**Hand-over after the visit: a flower seller automaton**

The customer runs galleries that sell collectors' automata. They want a clockwork doll in the French manner of about 1900: a girl in period dress who sells flowers from a basket at her feet. While a tune plays she lifts each arm, turns her head and nods. It is a premium piece, and finish and long life come before cost. They expect to take 100 a year.

What they need:

- **Size:** about 500 mm tall with her base. With the key in place she must fit a cabinet bay 300 mm wide, 250 mm deep and 560 mm high.
- **Mass:** at most 2.5 kg, so that one person can lift her out.
- **Power:** wound by hand, with no battery or mains. Many buyers are elderly, so winding may ask no more than 15 N from each finger.
- **Performance:** at least 3 minutes in tempo on one winding, with the gestures repeating about every 15 seconds. Tune and gestures must start, stop and stay together. One plain control starts and stops her.
- **Gestures:** each hand rises at least 35 mm. The head turns at least 50° in all and nods at least 10°.
- **Load:** the right hand carries a sprig of flowers of up to 5 g.
- **Handling:** visitors touch her. A finger pressing a hand or the head with 2 N, or a hand that lifts an arm or turns the head, may bend or break nothing, whether she runs or stands.
- **Sound:** the tune carries across a quiet room.
- **Surroundings:** dry rooms with household dust.
- **Repair:** a clockmaker with ordinary tools can take out the works and reach everything that moves. A restorer can take off head and costume without damage.

Materials, processes and suppliers are ours to choose.

## Design

**1. What one performance asks**

- A cycle of 15 s means a camshaft at 4 rpm, and 3 minutes means 12 cycles.
- An arm weighs about 20 g, taken 40 mm out, and the sprig 5 g at 67 mm: 0.020 × 9.81 × 40 + 0.005 × 9.81 × 67 = 11 mN m. I allow 20 mN m, for friction and the cape that lies on the arm.
- The head with its wig is put at 110 g.
- The handling case is 2 N at a hand or the head.

**2. The works go in the base**

A motor in the torso would be close to the joints. But the torso is 53 mm deep outside and 50.6 mm inside, too little for the great wheel of 51.2 mm. Turned to face forward, the motor would still fill 43 mm of that depth with its plates, and leave no room for the cranks. The base gives 100 mm between deck and bottom, and puts the weight low. It is 196 mm square under its covering and 112 mm high, which leaves the figure about 390 mm.

**3. A spring for three minutes**

- The mainspring is 18 × 0.3 × 1,500 mm in a barrel of 46 mm bore on a 10 mm core. Unwound it lies in 11 coils at the wall, wound in 26.5 on the core: about 15 turns.
- Torque: 205,000 × (18 × 0.3³/12) × 2π × 15/1,500 = 0.52 N m. I design for 0.54 N m.
- The key's bow is 48 mm wide, so each finger gives 0.54/0.048 = 11 N.
- The barrel turns at 2 rpm, so 3 minutes use 6 turns.
- Each turn is worth 35 mN m. The heaviest moment is estimated at 110 mN m at the barrel, so she stops with about three turns left.

**4. An even tempo**

The train is 72:10, 80:8 and 54:3, or 1:1,296, and drives an air fly at about 2,600 rpm. The last step is a three-start worm. One spur pair with an 8-leaf pinion would need 144 teeth, a wheel 72 mm across. The worm's lead angle is 25°, steep enough for the wheel to start it from rest. The fly is spring steel, cut 30 mm wide and trimmed until the tune takes its time. But it can't hold that time as the spring runs down: six turns leave 9/15 of the moment, and air drag grows with the square of the speed, so she slows by at least √(15/9) = 1.29:1. Before release a centrifugal brake that the stop rod can still bar must take the plain fly's place on the worm and be tested; it will wear and need oil. Its weights, springs and drum have still to be worked out, to hold about 2,600 rpm from 15 turns of the spring down to 9. The model still has the plain fly, not the brake.

The stop rod slides 5 mm. Pushed in, it stands about 2 mm inside the fly's circle; pulled out, it clears it by nearly 2 mm. It holds only the fly, where the torque is smallest.

**5. One wheel for tune and gestures**

A musical movement with its own spring would drift from the gestures. I buy an 18-note movement without a spring. The great wheel drives its cylinder and the camshaft through equal wheels of 36 teeth. The movement hangs on a brass shelf, and the plates carry its sound to the deck.

The arm lifts follow one another. The right arm's lift takes 2 N × 6.8 mm over 85° of the camshaft, on average 18 mN m at the barrel; both arms at once would nearly double that.

**6. Four pulls through two legs**

Cords would stretch and need a pulley at each bend. Steel rods of 2 mm run almost straight from levers under the cams to cranks in the torso, two in each leg tube of 11 mm bore. They only pull, so they can't buckle.

- **Arms:** the lever multiplies a cam lift of 3.85 mm by 70/39.7 to 6.8 mm. On a 10 mm crank that is 40°, and the right hand rises 44 mm. The left cam lifts 2.9 mm, which gives 30° and 40 mm.
- **Figure:** the brass leg tubes, 12 × 0.5 mm, are its skeleton. 2 N at the head puts 2 × 345/(2 × 50) = 7 MPa on them at the deck.

**7. Hands that interfere**

A rigid linkage would bend when a visitor pushes down a raised arm. Each lever therefore pulls its rod through a spring set to about 4.6 N, against 20/10 = 2 N in work. A push squeezes that spring to 11 N at most. The rod's hook starts to yield at 235 × 0.785/3.5 = 53 N. A hand that lifts an arm only runs a closed slot in the crank along the hook.

**8. A head that turns and nods**

A 4 mm steel tube turns in the neck bracket, about 59° in all and mostly to her left. The stop on her right lies about 2° beyond the cam's travel; on her left she comes to rest against the other. A wire inside the tube lifts the head about a hinge 7 mm behind. The nod cam moves the wire 1.5 mm: 12°.

A spring lifts the head and the rod draws it down. The spring pulls about 3.5 N with the head bowed. The need is estimated at 2.3 N oiled and 3.1 N dry, which is a thin margin.

**9. Making 100 a year**

- **Plates, brackets, cranks, levers:** laser-cut sheet, bent where needed. Brass plates take reamed holes as bearings for steel pivots.
- **Wheels:** brass, hobbed. Arbors with pinions and the worm: C45 steel, hardened and polished.
- **Cams:** brass, with milled edges. A bore centres each and a dowel times it.
- **Deck, bottom, body plate:** plywood. Wall: 0.3 mm galvanised sheet, rolled, with a soldered strap behind its seam.
- **Head, hands, shoes:** printed resin, painted. Torso, legs, arm forms, basket: sintered nylon. Moulds would not pay at this volume.
- **Key:** investment-cast steel, blackened.
- **Costume:** cut cloth, steamed over blocks or gathered.
- **Bought:** mainspring, movement, glass eyes, wig, net, lace, cord, braid, fringe, screws, pins and clips.

There is no wiring.

**10. Assembly**

1. Wind the spring into its barrel. Set barrel, train and camshaft between the plates, then add movement, worm and fly.
2. Add cams, levers and cam bracket.
3. Screw the leg tubes' foot plate and then the motor under the deck.
4. Fit shoes, legs, hip block and body plate.
5. Thread the rods down through their guides, fit the neck, set each rod by its stop and nuts, and fit the arms.
6. Close the torso, dress her, and fit the head.
7. Nail on the wall, cover it, and add key, knob and bottom.

**11. Service**

Four screws free the bottom. With key and knob off and the rod nuts undone, six screws release the motor downward. Under the blouse, four more free the torso's halves, which cover the cranks and neck. The costume is tacked; blouse and head are set with hide glue, which a restorer can damp.

**12. Check against the brief**

| Target | Verdict |
|---|---|
| About 500 mm tall, bay 300 × 250 × 560 | Met: about 270 wide with key, 215 deep, just over 500 high with the head raised |
| 2.5 kg | Met by estimate, 1.7 to 2 kg; to be weighed |
| 15 N at each finger | Met: 11 N |
| 3 minutes in tempo | Not met with the plain fly: she runs long enough, but slows by at least 1.29:1; to be tested with the brake |
| Cycle of 15 s | To be set at the brake |
| Tune and gestures together, one control | Met: one drive, one knob |
| Hands 35 mm | Met: 44 and 40 mm |
| Head 50° and 10° | Met with the neck oiled: about 59° and 12° |
| 5 g sprig | Met: 11 mN m of the 20 allowed |
| Handling | Met for a raised arm pushed down as far as its toe, or an arm lifted; head and lowered arms to be worked out and tested |
| Sound | To be tested |
| Dust | Box and dress cover the works; to be tested |
| Repair | Works and costume come off as above; to be tried |
| Long life | Not shown: wear of worm, cams and pivots and fatigue of the mainspring to be worked out, then tried in a long run |
| Cost | Not costed |

Still open before release:

- A lowered arm rests on a toe only 5 mm from its axis. 2 N at the left hand puts 2 × 84/5 = 34 N on it, with no spring between. The toe, its solder and the arm's set screw must be calculated for that push. If the toe can't bear it, it must move further out; if solder or screw can't, that joint must be made stronger.
- A dry neck may nod sluggishly, so it needs oil, and I have to size a stronger nod spring.
- The tempo still swings by an estimated 1.18:1 within a cycle, and sags before she stops. The brake must level the swing too.
- Only the spring itself limits winding. Whether hooks and click bear a forced key has yet to be calculated.

design.py (build123d, millimetres) builds the pieces and their assembly, and ends with product, the parts list, where each made piece names the folder of its shop programs. Its other words: bodies: what moves as one, the first standing still; joins: how the copies of a body hold; joints: a tree, each at 0 in the pose drawn; holds_by: the pair that keeps a setting, or hand, or load; flexible: thin and springy; stops: copies that meet at the end of a range; couples: gears, screws, belts and cables; followers: pushed along until they touch; plucks: bent aside at the tip; springs: their two ends; order: each copy with the way it comes from, and how far; show: about six seconds of the product at work; bends: pressed aside as the other moves; yearly: how many are made in a year; spec: the ratings, loads, sizes and flows of such a product; drives: what moves each axis; tools: tool points with their payload. Part 1 of 4:

FILE: design.py
"""Flower seller automaton: a clockwork doll that lifts each arm, turns her head and nods while a tune plays.

She faces -x and her left side is -y. The key and the stop knob stand out of the +y wall.
"""

import functools
import math
from bisect import bisect

from build123d import *


UP = (Align.CENTER, Align.CENTER, Align.MIN)
X, Y, Z = Vector(1, 0, 0), Vector(0, 1, 0), Vector(0, 0, 1)

# Base: a sheet steel wall round a plywood deck, under cloth and trimming
BASE_HALF, BASE_R, WALL_T = 98, 56, 0.3
CLOTH, DRESS = 0.5, 0.4  # covering and lace; the lighter cloth of the costume
DECK_Z, DECK_T = 112, 8  # top of the deck cloth
DECK_TOP = DECK_Z - CLOTH
DECK_UNDER = DECK_TOP - DECK_T
DECK_HALF = BASE_HALF - WALL_T
BOTTOM_T, POST_D, POST_AT, WOOD_SINK = 3, 14, (85, 38), 6.1
BAND_H, BAND_T = 4, 1.2
WALL_FOOT, STRAP_W = 1, 16  # the wall's edge lies off the table, between band and bottom; a strap is soldered behind its seam
CLOTH_SEAM, BAND_SEAM, TRIM_SEAM = -0.115, -0.03, -0.315  # shares of the way round from the wall's seam
SEAM_GAP = 0.2
NAIL_Z, NAIL_AT, NAIL_D = DECK_TOP - DECK_T / 2, 28, 1.2
TRIM_TOP = 104  # wall cloth and fringe end under the braid
BRAID_Z, BRAID_T, BRAID_RIBS, BRAID_RIB, BRAID_LAP, SCALLOP = 95, 0.9, 132, 1, 2, 1.2  # its end laps over two ribs
FRINGE_T, FRINGE_Z, FRINGE_DROP, STRANDS, STRAND_W = 1, 96, 33, 288, 1.4
CORD_D, CORD_TWISTS = 5.4, 44
KEY_AT, KEY_ARCH = (6, 31), (16, 10)  # the opening: width, and its sill under the axis
STOP_AT, STOP_HOLE = (43, 45), 9
WALL_SLOTS = [((39, 47), 26, 4), ((2, 65), 14, 8)]  # at the stop knob and under the fringe: place, length, height

# Figure: one upright plane of symmetry holds the neck; the legs stand either side of it
MID_Y, NECK_X, LEG_X, LEG_Y = -8, 11, 9, 20
SEAM_X, FULL = 16, 2.6  # side seams of torso and blouse; how full their sections are
SHOULDER_Z, SHOULDER_Y = 391, 45
TUBE_D, TUBE_WALL, HIP_Z, HIP_H = 12, 0.5, 204, 20
# rows: z, front x, back x, half width
TORSO = [(280, -2.5, 47.5, 32), (293, -2.5, 47.5, 32), (320, -4, 48, 32), (350, -5, 48, 32), (375, -5, 47, 31.5),
         (391, -4, 44, 30.5), (399, -3, 40, 28.5), (405, -2, 34, 22), (410, 0, 25, 13)]
TORSO_WALL, FRONT_SCREWS, BACK_SCREWS = 1.2, (285, 322), (300, 360)
BLOUSE = [(280, -3, 48, 33), (285, -3, 48, 33), (293, -3, 48, 33), (305, -6, 52, 34.5), (325, -9, 55, 35.5), (350, -9, 54, 35), (375, -8, 50.5, 33.5),
          (391, -6.5, 46, 32), (399, -5, 42, 29.5), (405, -4, 36, 24), (410, -2.5, 28, 16)]
BLOUSE_PLEATS, PLEAT_DEPTH, BUTTON_T, BUTTONS = 9, 1.5, 1.2, (312, 334, 356, 378)
YOKE_Z, YOKE_X = 387, 8  # the arms come out between yoke and back
SIDE_LAP, YOKE_LAP, SLEEVE_LAP, PLY = 8, 6, 4, DRESS + 0.02  # seam allowances, and what a lap stands off the cloth under it
SASH_Z, SASH_W, SASH_BEND, SASH_EASE = 282, 9, 30, 0.03
# the bow: lengths and bends of each ribbon, and its width; then where each is sewn to the knot: y, z, and its turn from upright
KNOT = ([6.6, (1.5, 180), 14, (1.5, 180), 6.6], SASH_W)
BOW_LOOP, BOW_LOOPS = ([3, (1, 38), 17, (3, 200), 12], 7), [(-3.7, 287.3, 14), (3.9, 290.4, 190)]
SASH_TAIL, SASH_TAILS = ([3, (1, 29), 19, (60, -6), 16, (60, 4), 22], 5.5), [(-3.3, 285.8, 171), (3, 285.6, 180)]
WAIST_Z, SKIRT_TOP, SKIRT_LOW = 281.5, 279.5, 155  # where the folds run together, where the cloth ends in its band, and a level under the hem
WAISTBAND, PUCKERS, PUCKER, BAND_DRAWN = 5, 45, 0.6, 0.9
HEM_AT, HEM_TILT, HEM_TAPE = (22, MID_Y, 164), (2, 2.5, 0), 8
# rows: bearing from the back, hem radius
HEM = [(0, 84), (25, 92), (60, 96), (90, 99), (120, 105), (150, 110), (180, 111), (210, 109), (240, 107), (270, 105), (300, 108), (335, 95), (360, 84)]
# rows: bearing, depth at the hem, slope of its sides
FOLDS = [(3, 3, 32), (26, 19, 58), (46, 15, 55), (65, 11, 48), (83, 7, 42), (101, 4.5, 38), (122, 7, 42), (145, 5.5, 43), (163, 5, 41), (180, 8, 42),
         (197, 5, 41), (214, 4.5, 42), (233, 8, 42), (252, 5, 39), (270, 4, 37), (287, 4, 40), (309, 17, 53), (335, 19, 58)]
GATHER_CREST, SKIRT_SEAMS = 3.2, (5, 14)  # the panels lap over one whole fold each side
GATHER_R, FOLD_R = (1.4, 1.4), (6.5, 3)  # at the waist and at the hem: beside a crest, in a valley
# rows: fold number, bearing, then radius and z at the shoulder, half way and at the hem
CAPE = [(0, 231, 38, 396, 65, 364, 87, 316), (1.3, 245, 43, 398, 66, 364, 82, 315), (3.2, 270, 49, 398, 65, 365, 74, 316),
        (5, 295, 42, 398, 53, 368, 60, 328), (6.5, 320, 37, 400, 46, 372, 51, 340), (8.5, 360, 36, 401, 45, 374, 50, 345),
        (10.3, 395, 41, 401, 51, 377, 57, 350), (12.3, 425, 46, 402, 61, 384, 70, 362), (14.2, 450, 49, 402, 66, 387, 80, 366),
        (16.2, 475, 44, 400, 61, 382, 76, 364), (17.8, 495, 32, 400, 42, 385, 54, 372), (20, 524, 23, 403, 26, 393, 30, 381),
        (22, 560, 26, 400, 38, 380, 50, 350), (24, 591, 38, 396, 65, 364, 87, 316)]
CAPE_NECK, CAPE_FOLDS, CAPE_FOLD, FRILL = (19.3, 411.5), 24, 2.2, 0.7
# rows: fold number, how far down the net reaches; across the chest only its gathered heading is left
CAPE_HEM = [(-0.15, 1.11), (1.3, 1.06), (3.2, 1.01), (5, 1.07), (6.5, 1.13), (8.5, 1.11), (10.3, 1.1), (12.3, 1.1), (14.2, 1.13), (16.2, 1.01),
            (17.8, 0.99), (20, 1), (22, 0.3), (23.2, 0.3)]
LEAF_W, LEAF_L, LEAF_LAP, LEAF_RISE = 17.5, 27, 1.5, 0.06  # a scallop; its zigzag heading starts that share of the drop above the net's edge
EDGE_LEAVES = [(0.3, 12), (0.47, 12), (0.64, 22), (0.79, 22), (0.94, 0)]  # down the left front edge: share of the drop, lift
CORNER_LEAF = (0.05, -20)  # where that edge meets the hem: fold, turn
SLEEVE_LEAVES = [(0.6, 100, -90), (0.82, 95, -80)]  # on the right sleeve: share of its length, angle round it, turn
CUFF_LACE = [(0.86, 1), (0.91, 7), (0.96, 12), (1, 11)]  # a frill on that cuff. Rows: share of the sleeve's length, height above it
CUFF_SWEEP, CUFF_FOLDS = (-35, 55), 4
HEM_LEAVES = [*((fold, 0) for fold in range(1, 13)), (13, 30), (14, 45), (15, 50), (16, 50), (19, 0)]  # fold, lift
# embroidered flowers: fold, share of the drop; their tendrils also have a turn
MOTIFS = [(1, 0.4), (1, 0.51), (1, 0.62), (1, 0.74), (1, 0.86), (3, 0.5), (3, 0.72), (3, 0.88), (5, 0.42), (7, 0.52), (9, 0.8), (10, 0.42), (11, 0.88),
          (12, 0.84), (13, 0.56), (14, 0.8), (15, 0.7)]
TENDRILS, TENDRIL_W = [(2, 0.7, 70), (2, 0.87, 90), (4, 0.6, 60), (8, 0.7, 50), (10, 0.62, 180), (12, 0.52, 100), (14, 0.55, 0)], 1.6
BUTTERFLY_AT, BUTTERFLY_STANDS = (5, 0.88), 55

# Arms: shoulder, elbow and the middle of the fist
ARMS = {"right": [Vector(NECK_X, MID_Y + SHOULDER_Y, SHOULDER_Z), Vector(3, 44, 339), Vector(-45, 28, 355)],
        "left": [Vector(NECK_X, MID_Y - SHOULDER_Y, SHOULDER_Z), Vector(-7, -57, 341), Vector(-58, -38, 343)]}
ARM_WIRE, ARM_BEND = 3, 5
SLEEVE_TOP, SLEEVE_R, CUFF_R, SLEEVE_BEND, CUFF_BACK = 7, 9.5, 13, 17, 8
FOREARM_L, WIRE_IN = 18, 10
FORM_WALL = 0.9  # of the arm inside each sleeve
# rows: along the forearm from the middle of the fist, half width, half height
FIST = [(-FOREARM_L, 7, 7), (-14, 6.2, 6.6), (-10, 5.4, 6.2), (-6, 6.4, 8), (-1, 7.6, 9.4), (4, 7.4, 9.2), (7, 5.4, 7.4), (8.5, 2, 4)]
STEM_D, STEM_BEND = 0.9, 5
# each stem from inside the fist to its flower, with the flower's diameter
STEMS = [([(-48, 28, 351), (-48, 28, 368), (-51, 37, 377), (-65, 40, 377)], 15),
         ([(-45, 29.5, 351), (-45, 29.5, 370), (-47, 39, 383), (-55, 44, 392)], 20),
         ([(-42.5, 27.5, 351), (-42.5, 27.5, 370), (-41, 37, 381), (-47, 41, 401)], 20)]
PETALS, DAISY_EYE, EYE_SHANK = 16, (5, 1.5), (2.6, 5)  # the shank holds the flower on its stem

# Head, in its own frame: x forward, y to her left, z up, from the middle of the skull at eye level
HEAD_AT, HEAD_YAW, HEAD_BOW, HEAD_TILT = (-3.5, -18, 456), 230, 16, 9
# rows: z, front x, back x, half width
SKULL = [(-31.5, 18, 9, 3.5), (-30, 21.5, 1, 8.5), (-27, 24, -7, 14.5), (-23, 25, -15, 19.5), (-17, 26, -22, 23.5), (-10, 26.5, -27, 25.4),
         (-4, 25.7, -30, 25.6), (4, 26, -31, 25.6), (14, 26.5, -30, 26), (23, 24, -27, 24.3), (31, 19, -20, 19.5), (36, 13, -13, 13.5),
         (39.5, 4, -4, 4)]
FACE_FULL, CROWN_Z, CROWN_HOLE, HEAD_WALL = 2.3, 32, 22, 2.2
# swellings of the face, the same on both sides: y, z, spread across, spread up, height
FEATURES = {"bridge": (0, -2, 2.8, 6, 1.1), "nose": (0, -7, 2.9, 3.2, 2.3), "tip": (0, -9.7, 2.8, 2.2, 3.6), "wing": (3.5, -10.6, 1.8, 1.7, 1.9),
            "nostril": (2, -12.3, 1.2, 0.9, -0.9),
            "muzzle": (0, -16, 6.5, 4.5, 1), "upper lip": (1.7, -15.2, 2.3, 1.1, 1.4), "lower lip": (0, -19, 3.4, 1.3, 1.9),
            "corner": (5.8, -16.6, 1.7, 1.9, -1.3), "under lip": (0, -21.6, 4.6, 1.4, -0.8),
            "chin": (0, -25.6, 5.2, 3, 2), "cheek": (13.5, -11.5, 7, 7, 2.8), "socket": (7.5, 1.5, 7, 5.5, -1.8), "lid": (10.4, 0.3, 5.2, 4, 2.1)}
BROW = (11, 10, 6.5, 0.7)  # y, z of its crest, half length, height
EYE_AT, EYE_D, EYE_OPEN = (17.8, 10, 0), 14, (13.6, 8.2)
MOUTH_Z, MOUTH = -17, (9, 2.6)
PATE_T = 3
NECK_D, NECK_BORE, NECK_Z, NECK_TOP = 28, 24, 414, 441
HAIR_AT, HAIR = (-3, 1.5, 7), (37, 39, 36)
# rows: angle round the bun from its top, then bearing and elevation of the hair line on the skull
HAIRLINE = [(0, 0, 50), (14, 19, 44), (32, 37, 29), (55, 48, 9), (80, 54, -13), (105, 72, -32), (130, 113, -45), (157, 147, -60), (180, 180, -66)]
LOCKS, LOCK_DEPTH = 44, 0.55
BUN_AT, BUN_AXIS, BUN_R, BUN_DEEP = (-30, 2, -26), (-1, 0, -0.27), 23.5, 22
HAIR_ROLL = (-15, 50, 7, 5)  # above the bun: angle round it, spread, how far before it, height
# the trimming of the bun's cover, in rings: count, rise from the rim, angle of the first
ROSETTES, SEQUINS, SEQUIN = [(1, 90, 0), (6, 33, 0)], [(6, 63, 30), (6, 46, 30), (6, 14, 30)], (4, 1, 0.3)
PEARL_AT, PEARL_D = (148, 0.62), 5
# places on the hair: angle round the bun, share of the way from the hair line; for flowers also turn and lift
WREATH = [(88, 0.1), (68, 0.08), (49, 0.08), (32, 0.1), (16, 0.15), (2, 0.29), (-15, 0.3), (-27, 0.34), (-40, 0.37), (-56, 0.38), (-72, 0.36)]
WREATH_WIRE, BUD = 1, (5.4, 9)
HAIR_BLOSSOMS, HAIR_LEAVES = [(-25, 0.19, 0, 0), (80, 0.22, 0, 0)], [(35, 0.17, -20, 35), (101, 0.17, -125, 45), (-24, 0.48, 0, 25)]
CHIN_RIBBON, RIBBON_W, RIBBON_Z, RIBBON_TILT, RIBBON_AHEAD = [25, (15.5, 144), 25], 4.5, 424, 22, 16.2
CHIN_BOW = (16.4, 419.5)  # ahead of the neck's axis, z

# Shoes, legs and basket
# rows: x from the leg, half width, height
SHOE = [(-41, 2, 4), (-39, 5.5, 6), (-34, 8.5, 8), (-25, 10.5, 11), (-15, 10.7, 14), (-5, 10.3, 15), (3, 9.8, 16), (8, 7.5, 16), (10.5, 3, 15)]
SOLE, HEEL, INSOLE, COUNTER = 1.5, 3, 8, (-5, 0.5)  # the heel counter: its seam, and how far it stands proud
# rows: z above the deck, front x and back x from the tube, half width
LEG = [(INSOLE, -21, 8, 8), (13, -19, 8, 8), (18, -14, 8, 8.2), (26, -10.5, 8.5, 8.7), (42, -11, 11.5, 10.8), (58, -12, 14, 12.5),
       (74, -12, 12, 11.8), (84, -14, 12, 12.5), (HIP_Z - DECK_Z, -14, 14, 14)]
BASKET_AT, BASKET_WALL = (-67, -23), 2.2
# rows: z, half length, half width
BASKET = [(0, 24, 16), (8, 25, 17), (16, 27, 18.5), (22, 31, 21), (26, 37, 24)]
STAKES, WEAVES, WEAVE_DEPTH = 13, 9, 0.7
RIM_D, HANDLE_D, HANDLE_H = 3.6, 4.4, 25
MOSS_Z, MOSS_T = 17, 4
BASKET_BLOSSOMS, SPRAY = [(-5, 6), (10, 6)], ((-14, -23.6, 25.5), (-0.3, -1, 0.2))
BUNCHES = [((-2.8, -2.5), 3.4, 6), ((4.8, -1), 2.5, 5)]  # of beads: place on the spray, radius, count
BERRY_D, BERRY_FLAT, BERRIES = 10, 1.2, [(-33, -3, 28.6), (-17, 6, 21), (11, -7, 21), (-7, -8, 21)]

# Spring motor. Places are (x, z)
PLAY, PRESS, SLIP = 0.04, 0.04, 0.03  # taken off a pivot; added to a seat; added to a bore that goes on bright bar
SHAKE, DOWEL_GRIP, FINE_PRESS = 0.2, 0.02, 0.02  # at each end of an arbor; taken off the hole for a dowel pin; added to a small ground seat
SMALL_STEP, LEAD_IN = 0.5, 0.4  # a small step in diameter is a taper of that length
FRAME_T, OUTER_Y, SPAN, TIE_L = 2, 83, 39, 80
INNER_Y = OUTER_Y - SPAN
BRACKET_Y = INNER_Y - FRAME_T - TIE_L
EAR_W, EAR_L, EAR_HOLE, EAR_ROOT = 14, 7.5, 3.5, 86
EARS, BRACKET_EARS, LOWER_PILLARS, PILLAR_Z = (-44, 42), (-52, -26), [(-18, 10), (38, 10)], 90
PILLAR_D, PILLAR_SPIGOT = 6, (4, 1.5)
# module, teeth, shift, width
GREAT, TAKE_OFF = (0.7, 72, -0.4, 3), (0.7, 36, 0.4, 3)
SECOND_PINION, SECOND_WHEEL = (0.7, 10, 0.4, 4.5), (0.5, 80, -0.55, 2)
THIRD_PINION, WORM_WHEEL = (0.5, 8, 0.55, 4), (0.5, 54, 0, 1.5)
TOPPED = {SECOND_PINION: 8.8, THIRD_PINION: 5.3}  # the pinions' blanks are turned under size, which leaves a land on each leaf
BACKLASH, MUSIC_SLACK, WORM_SLACK = 0.06, 0.05, 0.05  # the music wheel is carried by a shelf and the worm by cocks: they stand further off
GREAT_DEPTH, SECOND_DEPTH, WORM_DEPTH = 8, 5, SPAN / 2
CAM_BEARING, MUSIC_BEARING, SECOND_BEARING, THIRD_BEARING = 155, 111, 58, 29  # of each arbor from the one that drives it
BARREL_BORE, BARREL_WALL, BARREL_L, BARREL_JOURNAL, CORE_D, LID_SEAT = 46, 0.8, 22.5, 8, 10, 46.6
SPRING_W, SPRING_T, SPRING_HALF_TURNS = 18, 0.3, 35  # 1,500 long; 0.54 N m when wound its 15 turns
HOOK_HEAD, HOOK_NECK, HOOK_RIVET = (4.4, 0.6), (3, 0.5), (2, 3.2, 0.5)  # diameter, height; the rivet's shank and its head
ARBOR_HOOK_AT, BARREL_HOOK_AT, SPRING_EYE = -90, 198, (3.2, 5, 2.3)  # an eye is a keyhole: its two diameters, and how far apart
ARBOR_PIVOTS, ARBOR_FLATS, ARBOR_END, STOP_TIP = (7, 5), 5.4, 14, 14
RATCHET, CLICK_AT, CLICK_TURN = (16, 10, 8), (15, 11), 45  # teeth, tip and root radius
CLICK_BUSH, CLICK_FLANGE = (4, FRAME_T + 0.2, 2.6), (8, 0.8)  # seat, its length, bore; the flange keeps the click flat on the plate
FINGER_SCREWS, THRUST_T = (3, 9), 0.8
CLICK_FINGER, STOP_FINGER = (40, 1, 1.2, 3), (15, 0.8, 0.8, 2)  # length, width, thickness, radius at the root
CLICK_PRESS, STOP_PRESS, NIB, NIB_ARM = 0.4, 0.3, 2, 8  # the click spring's nib: its size, and how far from the click's pivot it presses
WORM_STARTS, LEAD_ANGLE, WORM_FLANKS = 3, 25, 44
WORM_TIP, WORM_ROOT, WORM_PITCHES, WORM_GROOVE, WORM_PIVOT, WORM_SHAFT, WORM_SHAKE = 4.5, 2.3, 4, 0.5, 1.2, 3, 0.6
WORM_PITCH_D = WORM_STARTS * WORM_WHEEL[0] / math.sin(math.radians(LEAD_ANGLE))
WORM_PITCH = math.pi * WORM_WHEEL[0] / math.cos(math.radians(LEAD_ANGLE))
WORM_LEAD = WORM_STARTS * WORM_PITCH
WORM_FOOT, WORM_HEAD, FLY_Z, FLY_W, FLY_T, FLY_TURN = 16.5, 80, 18.5, 30, 0.2, 142
FLY = [15.9, (0.8, -60), 0.3, (WORM_SHAFT / 2 + 0.03, 120), 0.3, (0.8, -60), 15.9]
SHEET, BRACKET_T, COCK_W, COCK_FOOT, COCK_SCREW, STEADY_PINS, THRUST_SCREW = 1.5, 2, 14, 12, 8, 4.5, 8
STOP_D, STOP_TRAVEL, STOP_HEAD, STOP_BUSH = 5, 5, 3, (9, 3, 7)  # bush: diameter, length outside the plate, spigot
KNOB = [(0, 7), (13, 7), (26, 13), (36, 8)]  # along it, diameter
KEY_SOCKET, KEY_STEM, BOW, BOW_D = (9, 13), (7, 32), (48, 28), 4.2
TAKE_OFF_BORE, CAMSHAFT_D, CAMSHAFT_PIVOT = 5, 6, 4
MUSIC_BED, BED_TOP, MUSIC_SCREWS, MUSIC_NOTES = (-13, 30, 4, 27), 14.5, (-9, 14), 18  # bed: from and to in x, then in depth
SHELF, SHELF_X, SHELF_DROP, SHELF_SLOT = [17, (BRACKET_T, 90), 10.5], (-13, 18), 9.5, (4.3, 2.7)  # its screws stand so far under its top, in upright slots

# Cams, levers and rods. One turn of the camshaft takes about 15 s
CAM_R, CAM_T, CAM_BORE, CAM_HOLES, HUB_D = 17.5, 2.5, 8, (10.3, 4.5), 18
CAM_DOWELS = [(7, 270), (6, 45)]  # radius, bearing: the first times the cam, and the second lets it go on its hub one way only
PIN_SLOT, PIN_ROOM = 2.8, 2.4  # length of the slot for a dowel that only sets an angle; the hole for one that sets nothing
SHAFT_FLAT, WIRE_FLAT, TUBE_FLAT = 0.5, 0.4, 0.3  # depth of the seats for the set screws on camshaft, arm wires and neck tube
# rows: degrees that the camshaft has turned, lift. The lifts are long and follow one another, so the load and the tempo stay even
TIMING = {"left": [(0, 0), (2, 0), (70, 2.9), (76, 2.9), (150, 0), (360, 0)],
          "turn": [(0, 0), (70, 0), (150, 3.8), (285, 3.8), (358, 0), (360, 0)],
          "right": [(0, 0), (155, 0), (240, 3.85), (246, 3.85), (320, 0), (360, 0)],
          "nod": [(0, 0), (10, 0), (60, -1.3), (225, -1.3), (265, 0), (272, 0), (305, -1.3), (312, -1.3), (356, 0), (360, 0)]}
LANES = {"right": LEG_Y + 5, "nod": LEG_Y - 5, "turn": 5 - LEG_Y, "left": -LEG_Y - 5}  # y of each cam and lever, from the figure's middle
TIE_D, UPPER_TIE = 4, (-3, 64)
LEVER_AT, LEVER_HOLES, LEVER_RISE, NOSE_R, LEVER_BUSH = (-68, 33), (70, 77), 3, 3, (6, 9.9, TIE_D + 0.1)
LEVER_END, LEVER_BELLY, LEVER_KNEE = 2.7, (-13.5, 4.5), ((58, -10), 3.5)  # it dips under the cam: radius at both ends; place and radius between
STUD_D, STUD_SPIGOT, STUD_L, STUD_HOLE, STUD_FLAT = 6, 3, 7, 3.2, 1.5
ROD_SPRING, NOD_SPRING, LINK_SPRING = (0.25, 3.2, 34, 39), (0.4, 3.6, 42, 21), (0.5, 4.5, 12, 21.5)  # wire, outside, coils, free length
LINK_SPRING_L, ROD_STOP = 16, (6, 4, 2.1)  # the stop: diameter, length, bore
ROD_D, ROD_BEND, ROD_ASIDE, ROD_HOOK, ROD_TAIL, ROD_THREAD, ROD_HOLE = 2, 2.5, 3.5, 6.5, 23, 8, 2.3
ROD_SPRING_L, ROD_COLLAR, KEEPER, GUIDE_SINK = 30, (3.4, 0.65, 3), (5, 2.2, 0.3), 3.8  # the keeper is a washer, ISO 7089
FOOT_SCREWS, GUIDE_SCREW, GUIDE_W = (11, 8), 10, 14

# On the body plate
PLATE_X, PLATE_T, PLATE_HALF, PLATE_TOP, BOSS_FLOOR = 26.5, 6, 22, 400, 3.5
HIP_FRONT, HIP_HALF, HIP_SCREW = -1.5, 30, 6
SHOULDER_MID, ARM_CRANK, ARM_CRANK_UP, ARM_CRANK_Y = 17.5, 10, 20, LANES["right"] - 2 * ROD_ASIDE
ARM_SEAT, TOE_DROP, TOE_R = (6, 2.5), 5, 1.5  # the hub's seat for its crank: diameter, and its flat from the axis
ROCKER_AT, ROCKER_PIN, ROCKER_PIN_L, CRANK_BORE = (20, 345), 3, 39, 5
ROCKER_CLIP, NOD_CLIP = (2.3, 6, 0.6), (1.5, 4, 0.4)  # DIN 6799: groove, outside, thickness
CLIP_PLAY = 0.05
CRANK_SLOT, CRANK_RIM = (1, 0.6), 1.5  # room for a rod's hook: toward the pivot, away from it
TURN_ARM, TURN_UP, FINGER_L = 11.5, 19, 29
NOD_ARM, NOD_DOWN, PIN_D = 15, 4, 2
NECK_MID, NECK_TUBE, NECK_TUBE_Z, COLLAR = 385.5, (4, 0.9), (361, 427), (10, 7)
HEAD_SWING, HEAD_OVER, NECK_STOP_R = 28, 5, 7.5  # each way from the middle; the stop on her right lies further, so the cam never drives her onto it
NECK_SPRING_AT, NECK_SPRING_Y = 6.5, 17
NECK_SPRING = (0.25, 3.2, 16, 7)
NOD_Z, NOD_BACK, NECK_BLOCK, MOUNT_Z, MOUNT_T, MOUNT_SCREWS, PLUG_H = 424, 7, (-10, 4, 6), 430.5, 1, (-6, 4.5), 10
PLUG_PEG, SOCKET_ROOF = (7, 3), 1.5  # the head rests on its plug, and a peg sets the way she looks: off the axis, diameter
# span over the lugs, width, reach of the pivot from the plate, its hole, screws (across, along)
BRACKETS = {"shoulder": (17, 12, PLATE_X - NECK_X, ARM_WIRE + 0.1, [(-3, 0), (3, 0)]),
            "neck": (30, 15, PLATE_X - NECK_X, NECK_TUBE[0] + 0.1, [(0, -7), (0, 7)]),
            "rocker": (39, 8, PLATE_X - ROCKER_AT[0], ROCKER_PIN + 0.1, [(0, -9), (0, 9)])}


def polar(r, degrees):
    return r * math.cos(math.radians(degrees)), r * math.sin(math.radians(degrees))


def steps(a, b, count):
    """count equal steps from a to b, both ends included."""
    return [a + (b - a) * k / count for k in range(count + 1)]


def ease(s):
    s = min(max(s, 0), 1)
    return s * s * (3 - 2 * s)


def between(rows, s):
    """The row at s, on smooth curves that pass through the given rows and never overshoot them."""
    k = min(max(bisect([r[0] for r in rows], s) - 1, 0), len(rows) - 2)
    rate = lambda i, c: (rows[i + 1][c] - rows[i][c]) / (rows[i + 1][0] - rows[i][0])

    def slope(i, c):
        p, q = rate(max(i - 1, 0), c), rate(min(i, len(rows) - 2), c)
        return 2 * p * q / (p + q) if p * q > 0 else 0

    h = rows[k + 1][0] - rows[k][0]
    t = (s - rows[k][0]) / h
    return [(1 + 2 * t) * (1 - t) ** 2 * rows[k][c] + t * t * (3 - 2 * t) * rows[k + 1][c] + h * t * (1 - t) * ((1 - t) * slope(k,
            c) - t * slope(k + 1, c)) for c in range(1, len(rows[0]))]


def oval(a, b, degrees, full=2):
    """The point of an oval with half axes a and b on that bearing. full: 2 is an ellipse, more is squarer."""
    c, s = polar(1, degrees)
    r = (abs(c / a) ** full + abs(s / b) ** full) ** (-1 / full)
    return r * c, r * s


def curve(points, closed=True):
    return Edge.make_spline(list(points), periodic=closed, parameters=list(range(len(points) + closed)))


def edges_through(points, closed):
    """An open row is one edge; a ring is two halves, so that a loft can't twist it."""
    if not closed:
        return [curve(points, False)]
    count, ring = len(points), [*points, points[0]]
    way = lambda k: ((points[(k + 1) % count] - points[k - 1]) * 8 - points[(k + 2) % count] + points[k - 2]) / 12
    return [Edge.make_spline(ring[a:b + 1], [way(a), way(b)], parameters=list(range(a, b + 1)), scale=False)
            for a, b in ((0, count // 2), (count // 2, count))]


def bands(rows, closed=True):
    """Faces through rows of points, four rows at a time: a longer loft ripples."""
    wires = [Wire(edges_through(r, closed)) for r in rows]
    return [face for k in range(0, len(rows) - 1, 3) for face in Shell.make_loft(wires[k:k + 4]).faces()]


def bridge(a, b, closed=True):
    return [Face.make_surface_from_curves(*pair) for pair in zip(edges_through(a, closed), edges_through(b, closed))]


def lid(ring):
    return Face(Wire(edges_through(ring, True)))


def lofted(rings):
    """A solid through closed rings of points; the first and the last are flat."""
    return sewn([*bands(rings), lid(rings[0]), lid(rings[-1])])


def sewn(faces):
    return Solid(Shell(faces))


def two_skins(outer, inner, closed):
    """The solid between two sheets of points that have the same rows."""
    a, b = bands(outer, closed), bands(inner, closed)
    rims = bridge(outer[0], inner[0], closed) + bridge(outer[-1], inner[-1], closed)
    for k, faces in enumerate(zip(a, b) if not closed else []):
        for end in (0, -1):
            sides = (min(f.edges(), key=lambda e: sum(min((v.center() - r[end]).length for r in rows) for v in e.vertices()))
                     for f, rows in zip(faces, (outer, inner)))
            rims.append(Face.make_surface_from_curves(*sides))
    return sewn([*a, *b, *rims])


def in_sectors(cloth, count):
    """The same cloth, with its long wavy faces divided by so many upright planes through the neck's axis."""
    shell = cloth.shell()
    for bearing in steps(0, 180, count)[:-1]:
        halves = shell.split(Plane((NECK_X, MID_Y, 0), z_dir=(*polar(1, bearing), 0)), keep=Keep.ALL)
        shell = Shell([face for half in halves for face in half.faces()])
    return Solid(shell)


def normal(place, u, v):
    return (place(u + 1e-3, v) - place(u - 1e-3, v)).cross(place(u, v + 1e-3) - place(u, v - 1e-3)).normalized()


def beneath(place, u, v):
    """The underside of the costume's cloth at place(u, v), on the same level."""
    n = normal(place, u, v) * -1
    level = Vector(n.X, n.Y, 0).normalized()
    return place(u, v) - level * (DRESS / n.dot(level))


def trimmed(cloth, low, high):
    """What lies between two corners of a box."""
    with BuildPart() as piece:
        add(cloth)
        with Locations(low):
            Box(*(Vector(high) - Vector(low)), align=Align.MIN, mode=Mode.INTERSECT)
    return piece.part


def corners(points, radius):
    """For each corner of a bent line: where its bend starts, its middle, where it ends, and its angle."""
    out = []
    for a, b, c in zip(points, points[1:], points[2:]):
        u, w = (b - a).normalized(), (c - b).normalized()
        angle = u.get_angle(w)
        half = math.radians(angle / 2)
        out.append((b - u * (radius * math.tan(half)), b + (w - u).normalized() * (radius / math.cos(half) - radius),
                    b + w * (radius * math.tan(half)), angle))
    return out


def bent_line(points, radius):
    points, edges = [Vector(p) for p in points], []
    at = points[0]
    for start, middle, end, _ in corners(points, radius):
        edges += [Edge.make_line(at, start), Edge.make_three_point_arc(start, middle, end)]
        at = end
    return Wire([*edges, Edge.make_line(at, points[-1])])


def bent_wire(points, d, radius):
    path = bent_line(points, radius)
    with BuildPart() as wire:
        with BuildSketch(Plane(path @ 0, z_dir=path % 0)):
            Circle(d / 2)
        sweep(path=path)
    return wire.part


def strip_outline(legs, t):
    """Section of a bent strip that starts at the origin along x, on y = 0. legs: a length, then inner radius and angle of a bend, in turn."""
    at, heading, under, over = Vector(0, 0), 0, [], []
    for leg in legs:
        left = Vector(*polar(1, heading + 90))
        if isinstance(leg, tuple):
            r, angle = leg
            centre = at + left * (r + t if angle > 0 else -r)
            for side, start in ((under, at), (over, at + left * t)):
                side.append(Edge.make_three_point_arc(*(centre + (start - centre).rotate(Axis.Z, angle * k / 2) for k in range(3))))
            heading += angle
        else:
            for side, start in ((under, at), (over, at + left * t)):
                side.append(Edge.make_line(start, start + Vector(*polar(leg, heading))))
        at = under[-1] @ 1
    return Face(Wire([*under, Edge.make_line(at, over[-1] @ 1), *over, Edge.make_line((0, t), (0, 0))]))


def strip(legs, t, width):
    with BuildPart() as band:
        extrude(strip_outline(legs, t), width, dir=Z)
    return band.part


def rim_at(half, share):
    """Point and outward direction on the base's outline of that half width; share runs from 0 to 1, from the middle of the back."""
    flat, r = BASE_HALF - BASE_R, BASE_R + half - BASE_HALF
    side = 2 * flat + r * math.pi / 2
    quarter, s = divmod(share % 1 * 4 * side, side)
    turn = min(max(math.degrees((s - flat) / r), 0), 90)
    out = Vector(*polar(1, turn))
    point = Vector(flat - max(s - side + flat, 0), min(s, flat)) + out * r
    return point.rotate(Axis.Z, 90 * quarter), out.rotate(Axis.Z, 90 * quarter)


def rope(path, d, twists, count, closed):
    """A three-ply twist along path(s), s from 0 to 1, which gives a point."""
    def ring(s):
        point, out, up = path(s)
        return [point + out * x + up * y
                for x, y in (polar(d * (0.41 + 0.09 * math.cos(math.radians(3 * a))), a + 360 * twists * s) for a in range(0, 360, 30))]
    gap = 0.1 / count * closed  # the ends butt
    return lofted([ring(s) for s in steps(gap, 1 - gap, count)])


# ---- Base ----

def hoop(half, t, z0, z1, seam, openings=()):
    """A strip rolled round the base, its inside on that half width, butted at that share of the way round."""
    r = BASE_R + half - BASE_HALF
    butt, out = rim_at(half, seam)
    with BuildPart() as band:
        with BuildSketch(Plane.XY.offset(z0)):
            RectangleRounded(2 * (half + t), 2 * (half + t), r + t)
            RectangleRounded(2 * half, 2 * half, r, mode=Mode.SUBTRACT)
            with Locations(Plane(butt, x_dir=out)):
                Rectangle(10, SEAM_GAP, mode=Mode.SUBTRACT)
        extrude(amount=z1 - z0)
        for side, outline in openings:
            with BuildSketch(Plane(Rot(0, 0, 90 * side) * Plane.YZ.offset(half).location)):
                add(outline)
            extrude(amount=3, both=True, mode=Mode.SUBTRACT)
    return band.part


def wall_face(side, along, z, half):
    """A place on the wall, z outward. side: 0 back, 1 right, 2 front, 3 left; along runs anticlockwise."""
    return Rot(0, 0, 90 * side) * Pos(half, along, z) * Rot(0, 90, 0)


def control_openings():
    """The side they lie in, and their outline, seen from outside."""
    with BuildSketch() as openings:
        with Locations((-KEY_AT[0], KEY_AT[1])):
            Circle(KEY_ARCH[0] / 2)
            Rectangle(*KEY_ARCH, align=(Align.CENTER, Align.MAX))
        with Locations((-STOP_AT[0], STOP_AT[1])):
            Circle(STOP_HOLE / 2)
        for (x, z), length, height in WALL_SLOTS:
            with Locations((-x, z)):
                SlotOverall(length, height)
    return [(1, openings.sketch)]


def nail_holes():
    with BuildSketch() as holes:
        with Locations((-NAIL_AT, NAIL_Z), (NAIL_AT, NAIL_Z)):
            Circle(NAIL_D / 2 + 0.1)
    return [(side, holes.sketch) for side in range(4)]


NAILS = [(side, along, NAIL_Z) for side in range(4) for along in (-NAIL_AT, NAIL_AT)]
# inner half width, thickness, foot, top, seam
HOOPS = {"wall": (DECK_HALF, WALL_T, WALL_FOOT, DECK_TOP, 0), "foot_band": (BASE_HALF, BAND_T, 0, BAND_H, BAND_SEAM),
         "wall_cloth": (BASE_HALF, CLOTH, BAND_H, TRIM_TOP, CLOTH_SEAM)}
STRAP_Z = (BOTTOM_T + 0.3, DECK_UNDER - 0.3)


def make_wall():
    return hoop(*HOOPS["wall"], control_openings() + nail_holes())


def make_seam_strap():
    with BuildPart() as strap:
        with BuildSketch():
            RectangleRounded(STRAP_W, STRAP_Z[1] - STRAP_Z[0], 2)
        extrude(amount=WALL_T)
    return strap.part


def make_foot_band():
    return hoop(*HOOPS["foot_band"])


def make_wall_cloth():
    return hoop(*HOOPS["wall_cloth"], control_openings())


FRINGE_HALF = BASE_HALF + CLOTH


def strand(k):
    """Outline of a strand of the fringe, about its root: sideways and z. Neighbours sway together, in tufts."""
    wave = lambda turns, phase=0: math.sin(math.tau * turns * k / STRANDS + phase)
    free = ease(min(k, STRANDS - 1 - k) / 10)  # beside the seam they hang straight
    sway, kink = free * (1.5 * wave(11) + 0.3 * wave(29, 1)), free * 0.7 * wave(17, 2)
    drop = FRINGE_DROP + 1.5 * wave(13, 1) + 1.3 * wave(107) + wave(47, 2)
    spine = [(0, FRINGE_Z), (0.3 * sway + kink, FRINGE_Z - 12), (0.7 * sway - kink, FRINGE_Z - 23), (sway, FRINGE_Z - drop)]
    return [(x - STRAND_W / 2, z) for x, z in spine] + [(x + STRAND_W / 2, z) for x, z in spine[::-1]]


def make_fringe():  # its twisted threads are drawn flat
    strands = []
    for k in range(STRANDS):
        point, out = rim_at(FRINGE_HALF, TRIM_SEAM + (k + 0.5) / STRANDS)
        outline = [(-STRAND_W / 2, FRINGE_Z + 1), *strand(k), (STRAND_W / 2, FRINGE_Z + 1)]
        face = Face(Wire.make_polygon([point + out * 0.05 + Z.cross(out) * x + Z * z for x, z in outline]))
        strands.append(Solid.extrude(face, out * (FRINGE_T - 0.1)))
    with BuildPart() as fringe:
        add(hoop(FRINGE_HALF, FRINGE_T, FRINGE_Z, TRIM_TOP, TRIM_SEAM).fuse(*strands))
    return fringe.part


def make_braid():
    half = FRINGE_HALF + FRINGE_T
    with BuildPart() as braid:
        with BuildSketch(Plane.XY.offset(BRAID_Z)):
            with BuildLine():
                for k in range(BRAID_RIBS):
                    (a, _), (b, out), (c, _) = (rim_at(half + BRAID_T * (1 + (k < BRAID_LAP)), TRIM_SEAM + (k + s) / BRAID_RIBS) for s in (0, 0.5, 1))
                    ThreePointArc(a, b + out * BRAID_RIB, c)
                for k in (0, BRAID_LAP):
                    Line(*(rim_at(half + BRAID_T * plies, TRIM_SEAM + k / BRAID_RIBS)[0] for plies in (1, 2)))
            make_face()
            RectangleRounded(2 * half, 2 * half, BASE_R + half - BASE_HALF, mode=Mode.SUBTRACT)
        extrude(amount=DECK_Z - BRAID_Z)
        notches = (rim_at(half, TRIM_SEAM + k / BRAID_RIBS) for k in range(BRAID_RIBS))
        with Locations(*(Plane(point + Z * (DECK_Z + 0.5), x_dir=Z, z_dir=out) for point, out in notches)):
            Box(2 * SCALLOP, 2 * SCALLOP, 8, rotation=(0, 0, 45), mode=Mode.SUBTRACT)
    return braid.part


def make_cord():
    def path(s):
        point, out = rim_at(BASE_HALF - 0.5, s)
        return point + Z * (DECK_Z + CORD_D / 2 - 0.1), out, Z
    with BuildPart() as cord:
        add(rope(path, CORD_D, CORD_TWISTS, CORD_TWISTS * 8, True))
    return cord.part


# ---- Legs and torso ----

def upright_ring(z, front, back, half, count=24):
    return [Vector((front + back) / 2 + (back - front) / 2 * c, half * s, z) for c, s in (polar(1, 360 * k / count) for k in range(count))]


def make_shoe():
    def section(x, grow=0):
        half, top = (size + grow for size in between(SHOE, x))
        floor = SOLE + (HEEL - SOLE) * ease((x + 20) / 16) - grow
        return [Vector(x, y, floor + (top - floor) * 0.35 + z)
                for y, z in (oval(half, (top - floor) * (0.65 if a < 180 else 0.35), a, 2.6 if a < 180 else 4) for a in range(0, 360, 15))]
    with BuildPart() as shoe:
        add(lofted([section(x) for x in (-41, -40.3, -39, -37, -34, -30, -25, -20, -15, -10, -5, -1)]))
        add(lofted([section(x, COUNTER[1]) for x in (COUNTER[0], -1, 3, 6, 8, 9.6, 10.5)]))
        with BuildSketch():  # sole
            with Locations((-25, 0)):
                Ellipse(14, 8.5)
        extrude(amount=SOLE + 1.5)
        with BuildSketch():  # heel
            with Locations((1, 0)):
                RectangleRounded(17, 16, 6)
        extrude(amount=HEEL + 2)
        with Locations(Pos(-26, 0, 11) * Rot(0, -20, 0)):  # rosette
            with PolarLocations(2.6, 6):
                Sphere(1.9)
            Sphere(2.3)
        with BuildSketch(Plane.XY.offset(INSOLE)):
            with Locations(((LEG[0][1] + LEG[0][2]) / 2, 0)):
                Ellipse((LEG[0][2] - LEG[0][1]) / 2 + 0.3, LEG[0][3] + 0.5)
        extrude(amount=20, mode=Mode.SUBTRACT)
        Cylinder(TUBE_D / 2 + 0.15, 60, mode=Mode.SUBTRACT)
    return shoe.part


def make_leg():
    with BuildPart() as leg:
        add(lofted([upright_ring(z, *between(LEG, z)) for z in steps(LEG[0][0], LEG[-1][0], 22)]))
        add(lofted([upright_ring(z, front + 1.5, back - 1.5, half - 1.5) for z in steps(30, LEG[-1][0] - 4, 10)
                    for front, back, half in [between(LEG, z)]]), mode=Mode.SUBTRACT)
        Cylinder(TUBE_D / 2 + 0.15, 300, mode=Mode.SUBTRACT)
    return leg.part


def trunk(rows, degrees, z, grow=0):
    """A point of the torso or blouse, on that bearing from the back."""
    front, back, half = between(rows, z)
    x, y = oval((back - SEAM_X if math.cos(math.radians(degrees)) > 0 else SEAM_X - front) + grow, half + grow, degrees, FULL)
    return Vector(SEAM_X + x, MID_Y + y, z)


TRUNK_LEVELS = [284, 288, 293, 297, 302, 307, 315, 324, 334, 346, 359, 372, 380, 388, 395, 398, 400.5, 403, 405.5, 408, 410]


def torso_half(back):
    turns = steps(-90, 90, 24) if back else steps(90, 270, 24)

    def wall(z):
        slope = max(abs(p - q) for p, q in zip(between(TORSO, z - 0.5), between(TORSO, z + 0.5)))
        return TORSO_WALL * math.hypot(1, slope)
    levels = [TORSO[0][0], *TRUNK_LEVELS]
    outer, inner = ([[trunk(TORSO, a, z, -wall(z) * inside) for a in turns] for z in levels] for inside in (0, 1))
    return two_skins(outer, inner, False)


def torso_half_with_bosses(back):
    """Its bosses stand on the body plate, and are screwed to it from outside."""
    face, way = (PLATE_X + PLATE_T, X) if back else (PLATE_X, -X)
    with BuildPart() as shell:
        add(torso_half(back))
        for z in BACK_SCREWS if back else FRONT_SCREWS:
            with Locations(Plane((face, MID_Y, z), z_dir=way)):
                Cylinder(4.5, abs(between(TORSO, z)[back] - face) - 0.6, align=UP)
                Cylinder(1.7, 2 * BOSS_FLOOR, mode=Mode.SUBTRACT)
            with Locations(Plane((face, MID_Y, z), z_dir=way).offset(BOSS_FLOOR)):
                Cylinder(3.3, 40, align=UP, mode=Mode.SUBTRACT)
    return shell.part


def make_torso_front():
    with BuildPart() as shell:
        add(torso_half_with_bosses(False))
        with BuildSketch(Plane.XZ.offset(-MID_Y)):  # slots for the arm wires
            with Locations((SEAM_X, SHOULDER_Z)):
                SlotCenterToCenter(2 * (SEAM_X - NECK_X), ARM_WIRE + 2)
        extrude(amount=50, both=True, mode=Mode.SUBTRACT)
    return shell.part


def make_torso_back():
    return torso_half_with_bosses(True)


# ---- Costume ----
# Blouse and sleeves are steamed to shape on a block, and their seams lap; the skirt is cut flat and gathered; net, lace and tape come by the metre
# The costume is tacked on, and blouse and head are set with hide glue: a repairer unpicks the one and damps the other

def blouse(degrees, z):
    c = math.cos(math.radians(degrees))
    pleat = 0.5 - 0.5 * math.cos(math.radians(2 * BLOUSE_PLEATS * degrees + 50 * math.sin(math.radians(5 * degrees + z))))
    depth = PLEAT_DEPTH * ease((z - 293) / 14) * ease((404 - z) / 70) * min(abs(c) * 3, 1) * ease((abs(degrees - 180) - 7) / 8) * 1.6
    placket = 1.2 * math.exp(-((degrees - 180) / 10) ** 2) * ease((z - 293) / 10) * ease((410 - z) / 12)
    return trunk(BLOUSE, degrees, z) + X * (math.copysign(depth * pleat, c) - placket)


def blouse_panel(name, degrees, z):
    """At each side the front runs straight on over the back; the yoke lies over the front."""
    if name == "yoke":
        return blouse(degrees, z) + trunk(BLOUSE, degrees, z, PLY + 0.05) - trunk(BLOUSE, degrees, z)
    if name == "back":
        return blouse(degrees, z) - Y * (PLY * math.sin(math.radians(degrees)))
    seam = min(max(degrees, 90), 270)
    return blouse(seam, z) + X * (SIDE_LAP * abs(degrees - seam) / 15)


def blouse_skins(name):
    turns = {"back": steps(-90, 90, 72), "front": steps(75, 285, 84), "yoke": steps(90, 270, 72)}[name]
    outer = [[blouse_panel(name, a, z) for a in turns] for z in [BLOUSE[0][0], *TRUNK_LEVELS]]
    inner = [[beneath(lambda u, v: blouse_panel(name, -u, v), -a, row[0].Z) for a in turns] for row in outer]
    for row, over in zip(inner, outer):
        row[0].X = row[-1].X = over[0].X
    return outer, inner


def make_blouse_back():
    return trimmed(two_skins(*blouse_skins("back"), False), (SEAM_X + SEAM_GAP, -60, 250), (80, 60, 420))


def make_blouse_front():
    return in_sectors(trimmed(two_skins(*blouse_skins("front"), False), (-50, -60, 250), (50, 60, YOKE_Z)), 2)


def make_yoke():
    return trimmed(two_skins(*blouse_skins("yoke"), False), (-50, -60, YOKE_Z - YOKE_LAP), (YOKE_X, 60, 420))


def on_placket(z):
    return Plane(blouse(180, z), z_dir=normal(blouse, 180, z)).location


def make_button():
    with BuildPart() as button:
        with BuildSketch():
            Circle(2.2)
            with GridLocations(1.8, 0, 2, 1):
                Circle(0.45, mode=Mode.SUBTRACT)
        extrude(amount=BUTTON_T)
    return button.part


SKIRT_T = DRESS / math.cos(math.radians(27))  # across the slanting cloth, on a level
HEM_PLANE = Plane(Pos(HEM_AT) * Rot(HEM_TILT))


@functools.cache
def skirt_facets():
    """Round the skirt, each flat stretch of cloth: a point at the waist, one on the hem, and its level heading. A fold has two sides, then a crest."""
    hem = lambda bearing, depth=0: HEM_PLANE.from_local_coords(Vector(*polar(between(HEM, bearing)[0] - depth, bearing)))
    waist, crests, facets = curve([trunk(BLOUSE, a, WAIST_Z, -SKIRT_T) for a in range(0, 360, 6)]), [], []
    for k, ((a, *_), (b, *_)) in enumerate(zip(FOLDS, FOLDS[1:] + FOLDS[:1]), 1):
        top = waist @ ((k - 0.4) / len(FOLDS))
        crests.append((top, hem(a), Z.cross((hem(a) - top).cross(hem(b) - top)).normalized()))
    for (bearing, depth, slope), before, after in zip(FOLDS, crests[-1:] + crests, crests):
        for (top, _, way), side in ((before, 1), (after, -1)):
            facets.append((top + way * (side * GATHER_CREST / 2), hem(bearing, depth), (before[2] + after[2]).rotate(Axis.Z, side * slope)))
        facets.append(after)
    return facets


def skirt_bends(z, radii):
    """On that level, where each facet meets the next: the corner, the turn, and the largest radius that has room."""
    lines = [(a + (b - a) * ((z - a.Z) / (b.Z - a.Z)), way) for a, b, way in skirt_facets()]
    pairs = list(zip(lines, lines[1:] + lines[:1]))
    points = [p + u * ((q - p).cross(v).Z / u.cross(v).Z) for (p, u), (q, v) in pairs]
    turns = [math.copysign(u.get_angle(v), u.cross(v).Z) for (_, u), (_, v) in pairs]
    setbacks = [radii[turn < 0] * math.tan(math.radians(abs(turn) / 2)) for turn in turns]
    room = [((points[k] - points[k - 1]).length - 0.2) / (setbacks[k] + setbacks[k - 1]) for k in range(len(points))]
    return [(point, turn, radii[turn < 0] * min(1, before, after)) for point, turn, before, after in zip(points, turns, room, room[1:] + room[:1])]


def panel_bends(back):
    """Those of one panel from seam to seam, at its top and under its hem. The cloth lies to their left: inside at the back, outside in front."""
    right, left = (3 * k for k in SKIRT_SEAMS)
    rings = [skirt_bends(SKIRT_TOP, GATHER_R), skirt_bends(SKIRT_LOW, FOLD_R)]
    if back:
        return [ring[left - 2:] + ring[:right + 3] for ring in rings]
    return [[(point, -turn, r) for point, turn, r in ring[right - 2:left + 3][::-1]] for ring in rings]

def folded(rows, ply):
    """Cloth that follows those bends, so many plies to their left, cut off at the hem."""
    setback = lambda bend: bend[2] * math.tan(math.radians(abs(bend[1]) / 2))
    with BuildPart() as cloth:
        for bends in rows:
            legs, way = [], (bends[1][0] - bends[0][0]).normalized()
            for a, b in zip(bends, bends[1:]):
                legs += [(b[0] - a[0]).length - setback(a) - setback(b), (b[2] + SKIRT_T * (-ply - 1 if b[1] > 0 else ply), b[1])]
            with BuildSketch(Plane(bends[0][0] + way * setback(bends[0]) + Z.cross(way) * (ply * SKIRT_T), x_dir=way, z_dir=Z)):
                add(strip_outline(legs[:-1], SKIRT_T))
        loft(ruled=True)
        split(bisect_by=HEM_PLANE)
    return cloth.part


def make_skirt():
    return folded(panel_bends(False), 0)


def make_skirt_back():
    return folded(panel_bends(True), 0)


def hem_tape(back):
    """It faces the inside of the hem; that of the front ends at the laps."""
    with BuildPart() as tape:
        add(folded(panel_bends(True), 1) if back else folded([bends[4:-4] for bends in panel_bends(False)], -1))
        split(bisect_by=HEM_PLANE.offset(HEM_TAPE), keep=Keep.BOTTOM)
    return tape.part


def make_hem_tape():
    return hem_tape(False)


def make_back_hem_tape():
    return hem_tape(True)


def make_waistband():
    """The skirt's gathers are sewn into it, and pucker it. Behind, it draws in to the blouse, and to the panel that lies under the laps."""
    def ring(z, grow, pucker):
        flare = (SASH_Z - z) / (SASH_Z - HEM_AT[2])
        drawn = lambda a: (DRESS + BAND_DRAWN * ease((SASH_Z - z) / (SASH_Z - SKIRT_TOP))) * ease(polar(1.5, a)[0])
        return [trunk(BLOUSE, a, z, grow - drawn(a) + pucker * (k % 2)) * (1 - flare) + Vector(HEM_AT[0] + x, MID_Y + y, z) * flare
                for k, a in enumerate(steps(0, 360, 2 * PUCKERS)[:-1]) for x, y in [polar(between(HEM, a)[0], a)]]
    levels = steps(SASH_Z, SASH_Z - WAISTBAND, 3)
    inner = [ring(z, PLY, 0) for z in levels]
    return in_sectors(two_skins([ring(z, PLY + CLOTH, PUCKER * share) for z, share in zip(levels, (0.3, 1, 1, 0.5))], inner, True), 3)


def sash_legs():
    """Lengths and bends of a ribbon that goes once round the waist, from the middle of the back."""
    waist = [trunk(BLOUSE, a, SASH_Z, SASH_EASE) for a in range(360)]
    waist += [waist[a] + X * SIDE_LAP for a in (90, 270)]
    ways = [Vector(*polar(1, a)) for a in range(0, 361, SASH_BEND)]
    legs, run, left_off = [], -SEAM_GAP / 2, waist[0]
    for first, second in zip(ways, ways[1:]):
        a, b = (max(waist, key=(way + other * 1e-6).dot) for way, other in ((first, second), (second, first)))
        before, after = ((b - a).dot(way) * sign / math.sin(math.radians(SASH_BEND)) for way, sign in ((second, 1), (first, -1)))
        tangent = min(before, after) - CLOTH
        legs += [run + (a - left_off).length + before - tangent, (tangent / math.tan(math.radians(SASH_BEND / 2)), SASH_BEND)]
        run, left_off = after - tangent, b
    return [*legs, run - SEAM_GAP / 2]


def make_sash():
    """Its ends meet under the knot."""
    return strip(sash_legs(), CLOTH, SASH_W)


KNOT_X = between(BLOUSE, SASH_Z)[1] + SASH_EASE + CLOTH


def on_knot(y, z, turn, width):
    outer = KNOT_X + 2 * (KNOT[0][1][0] + CLOTH)
    return Pos(outer, MID_Y + y, z) * Rot(turn, 0, 0) * Plane((0, -width / 2, 0), x_dir=Z, z_dir=Y).location


def make_sash_knot():
    return strip(KNOT[0], CLOTH, KNOT[1])


def make_sash_loop():
    return strip(BOW_LOOP[0], CLOTH, BOW_LOOP[1])


def make_sash_tail():
    return strip(SASH_TAIL[0], CLOTH, SASH_TAIL[1])


def cape(u, v):
    """u counts the folds from the left front edge; v runs from the neck, 0, to the hem, about 1."""
    bearing, *sizes = between(CAPE, u % CAPE_FOLDS)
    r, z = between([(-0.2, CAPE_NECK[0] - 0.5, CAPE_NECK[1] + 7), (0, *CAPE_NECK), (0.28, *sizes[:2]), (0.6, *sizes[2:4]), (1, *sizes[4:]),
                    (1.4, sizes[4] + 5, 300)], v)
    fold = CAPE_FOLD * (math.cos(math.tau * u) - 1) / 2 * (0.25 + 0.75 * ease(v))
    x, y = polar(r + fold * ease(v / 0.4) + FRILL * (1 + math.cos(math.tau * u)) * ease(1 - v / 0.12), bearing)
    return Vector(NECK_X + x, MID_Y + y, z + fold * (1 - ease(v / 0.4)) * ease(v / 0.2 + 1) * 0.8)


def hem_of(u):
    return between(CAPE_HEM, u)[0]


def make_cape():  # the meshes of the net are not drawn
    """A flounce of limp embroidered net, drawn up at the neck on a thread. It lies loose over the arms, and they lift it."""
    folds = steps(CAPE_HEM[0][0], CAPE_HEM[-1][0], 6 * CAPE_FOLDS)
    shares = (-0.12, -0.08, -0.04, *steps(0, 0.42, 9), *steps(0.5, 1, 8))
    places = [[(u, share * hem_of(u) if share > 0 else share) for u in folds] for share in shares]
    return in_sectors(two_skins(*([[cape(*at) + normal(cape, *at) * under for at in row] for row in places] for under in (0, DRESS)), False), 3)


def on_cape(u, v, toward, lift=0):
    """A place flat on the cape, with its y along the cloth: toward is the step in u and v that gives it."""
    n = normal(cape, u, v) * -1
    along = cape(u + toward[0] * 1e-3, v + toward[1] * 1e-3) - cape(u, v)
    return Plane(cape(u, v) + n * 0.02, x_dir=along.cross(n), z_dir=n).location * Pos(0, -LEAF_LAP * bool(lift), 0) * Rot(lift, 0, 0) * Pos(0,
            LEAF_LAP * bool(lift), 0)


def eyelet(start, bearing, length, width):
    """A pointed oval: an opening in lace or in the face, or a leaf."""
    a, way = Vector(start), Vector(*polar(1, bearing))
    b, side = a + way * length, Z.cross(way) * (width / 2)
    return Face(Wire([Edge.make_three_point_arc(a, (a + b) / 2 - side, b), Edge.make_three_point_arc(b, (a + b) / 2 + side, a)]))


def make_lace_leaf():
    """A scallop of the lace's edge: a zigzag of two cords, and under it a veined shell with a long middle lobe."""
    half = [(x * LEAF_W, y * LEAF_L - LEAF_LAP) for x, y in ((0, 0), (0.48, 0.26), (0.47, 0.55), (0.34, 0.72), (0.17, 0.81), (0, 1))]
    with BuildPart() as leaf:
        with BuildSketch():
            with BuildLine():
                for a, b, bulge in zip(half, half[1:], (0.2, 0.4, 0.9, 0.8, 0.9)):
                    SagittaArc(a, b, -bulge)
                mirror(about=Plane.YZ)
            make_face()
            add(eyelet((0, 8), 90, 15, 1.5), mode=Mode.SUBTRACT)
            for side in (1, -1):
                for start, bearing, length, width in (((0.4, 0.6), 42, 9, 0.7), ((0.4, 2.9), 42, 9, 1), ((1.2, 6), 47, 8.5, 1.2),
                                                      ((1.2, 7.8), 62, 9.5, 1.2), ((1.2, 10.6), 76, 8.5, 1.1)):
                    add(eyelet((side * start[0], start[1]), 90 - side * (90 - bearing), length, width), mode=Mode.SUBTRACT)
        extrude(amount=CLOTH)
    return leaf.part


def daisy(d, petals, hole):
    with BuildPart() as flower:
        with BuildSketch():
            with BuildLine():
                for k in range(petals):
                    a, b, c, e, f = (polar(d * r, 360 * (k + s) / petals) for r, s in ((0.27, 0), (0.45, 0.14), (0.5, 0.5), (0.45, 0.86), (0.27, 1)))
                    Line(a, b)
                    ThreePointArc(b, c, e)
                    Line(e, f)
            make_face()
            Circle(hole / 2, mode=Mode.SUBTRACT)
        extrude(amount=CLOTH)
    return flower.part


def make_lace_flower():
    return daisy(13, 8, 2)


def make_rosette():
    return daisy(13, 8, 2)


def make_lace_tendril():
    """A stalk that forks into two curled shoots."""
    with BuildPart() as tendril:
        with BuildSketch():
            for shoot in (((0, -7), (-0.8, -3), (0, 1)), ((0, 0), (3.5, 4), (7, 2.5)), ((0, -0.6), (-3.5, 3.5), (-6, 1))):
                SlotArc(Edge.make_three_point_arc(*shoot), TENDRIL_W)
        extrude(amount=CLOTH)
    return tendril.part


def make_butterfly():
    """One pair of wings, as it stands off the cape; the body lies along y, and ends in two feelers."""
    with BuildPart() as wings:
        with BuildSketch():
            with BuildLine():
                ThreePointArc((0, 8), (12, 21), (33, 27))
                ThreePointArc((33, 27), (24, 9), (11, -2))
                ThreePointArc((11, -2), (13, -10), (7, -17))
                ThreePointArc((7, -17), (3, -12), (0, -6))
                Line((0, -6), (0, 8))
            make_face()
            for opening in (((3, 8), 45, 15, 3), ((17, 19.5), 25, 12, 3), ((4, 4), 38, 13, 2.6), ((16, 13.5), 38, 13, 3), ((6, 0.5), 36, 17, 2.6),
                            ((3, -2), -52, 11, 2.6), ((2.5, -6), -62, 9, 1.8)):
                add(eyelet(*opening), mode=Mode.SUBTRACT)
            with Locations((1.3, 1.5)):
                Ellipse(1.3, 10)
            for feeler in (((1, 10), (1.2, 16), (0.6, 21)), ((1.6, 10), (3, 16), (6.5, 21.5))):
                SlotArc(Edge.make_three_point_arc(*feeler), 0.9)
        extrude(amount=CLOTH)
    return wings.part


def arm_plane(side):
    """The plane of upper arm and forearm, from the shoulder, with y along the forearm."""
    shoulder, elbow, fist = ARMS[side]
    across = (elbow - shoulder).cross(fist - elbow)
    return Plane(shoulder, x_dir=(fist - elbow).cross(across), z_dir=across)


def arm_line(side):
    return [arm_plane(side).to_local_coords(p) for p in ARMS[side]]


def sleeve_path(side):
    shoulder, elbow, fist = arm_line(side)
    return bent_line([shoulder, elbow, fist - Y * CUFF_BACK], SLEEVE_BEND)


def sleeve_rings(side, grow=0, over=0, sweep=180):
    """Rows of points of a sleeve in the arm's plane: creased down past the elbow, plain at the cuff. over: more length at the cuff."""
    path, rows = sleeve_path(side), []
    for s in steps(0, 1, 33):
        run, left, across = s * path.length - SLEEVE_TOP, (1 - s) * path.length, Z.cross(path % s)
        crease = lambda a: 0.5 * math.sin(run / 2.6 + min(a, 360 - a) / 40) * ease(run / 12) * ease((left - 14) / 8) * math.sin(math.radians(a)) ** 2
        r = SLEEVE_R + (CUFF_R - SLEEVE_R) * ease(run / 48) + grow
        rows.append([path @ s + Y * (over * (s == 1)) + across * y + Z * z
                     for y, z in (polar(r + crease(a), a) for a in range(0, min(sweep + 1, 360), 15))])
    return rows


def sleeve_rows(side, top, grow=0, over=0):
    """Of a half sleeve. The top one is wider, and runs straight on over both edges of the other."""
    rows = sleeve_rings(side, grow, over)
    for row in rows * top:
        across = (row[0] - row[-1]).normalized()
        row[:] = [p + across * (PLY * math.cos(math.radians(15 * k))) for k, p in enumerate(row)]
        row[:] = [row[0] - Z * SLEEVE_LAP, *row, row[-1] - Z * SLEEVE_LAP]
    return rows


def sleeve_half(side, top):
    half = trimmed(two_skins(sleeve_rows(side, top), sleeve_rows(side, top, -DRESS), False), (SLEEVE_TOP, -100, -10), (100, 100, 20))
    return half if top == (side == "right") else half.mirror(Plane.XY)


def make_right_sleeve_top():
    return sleeve_half("right", True)


def make_right_sleeve_under():
    return sleeve_half("right", False)


def make_left_sleeve_top():
    return sleeve_half("left", True)


def make_left_sleeve_under():
    return sleeve_half("left", False)
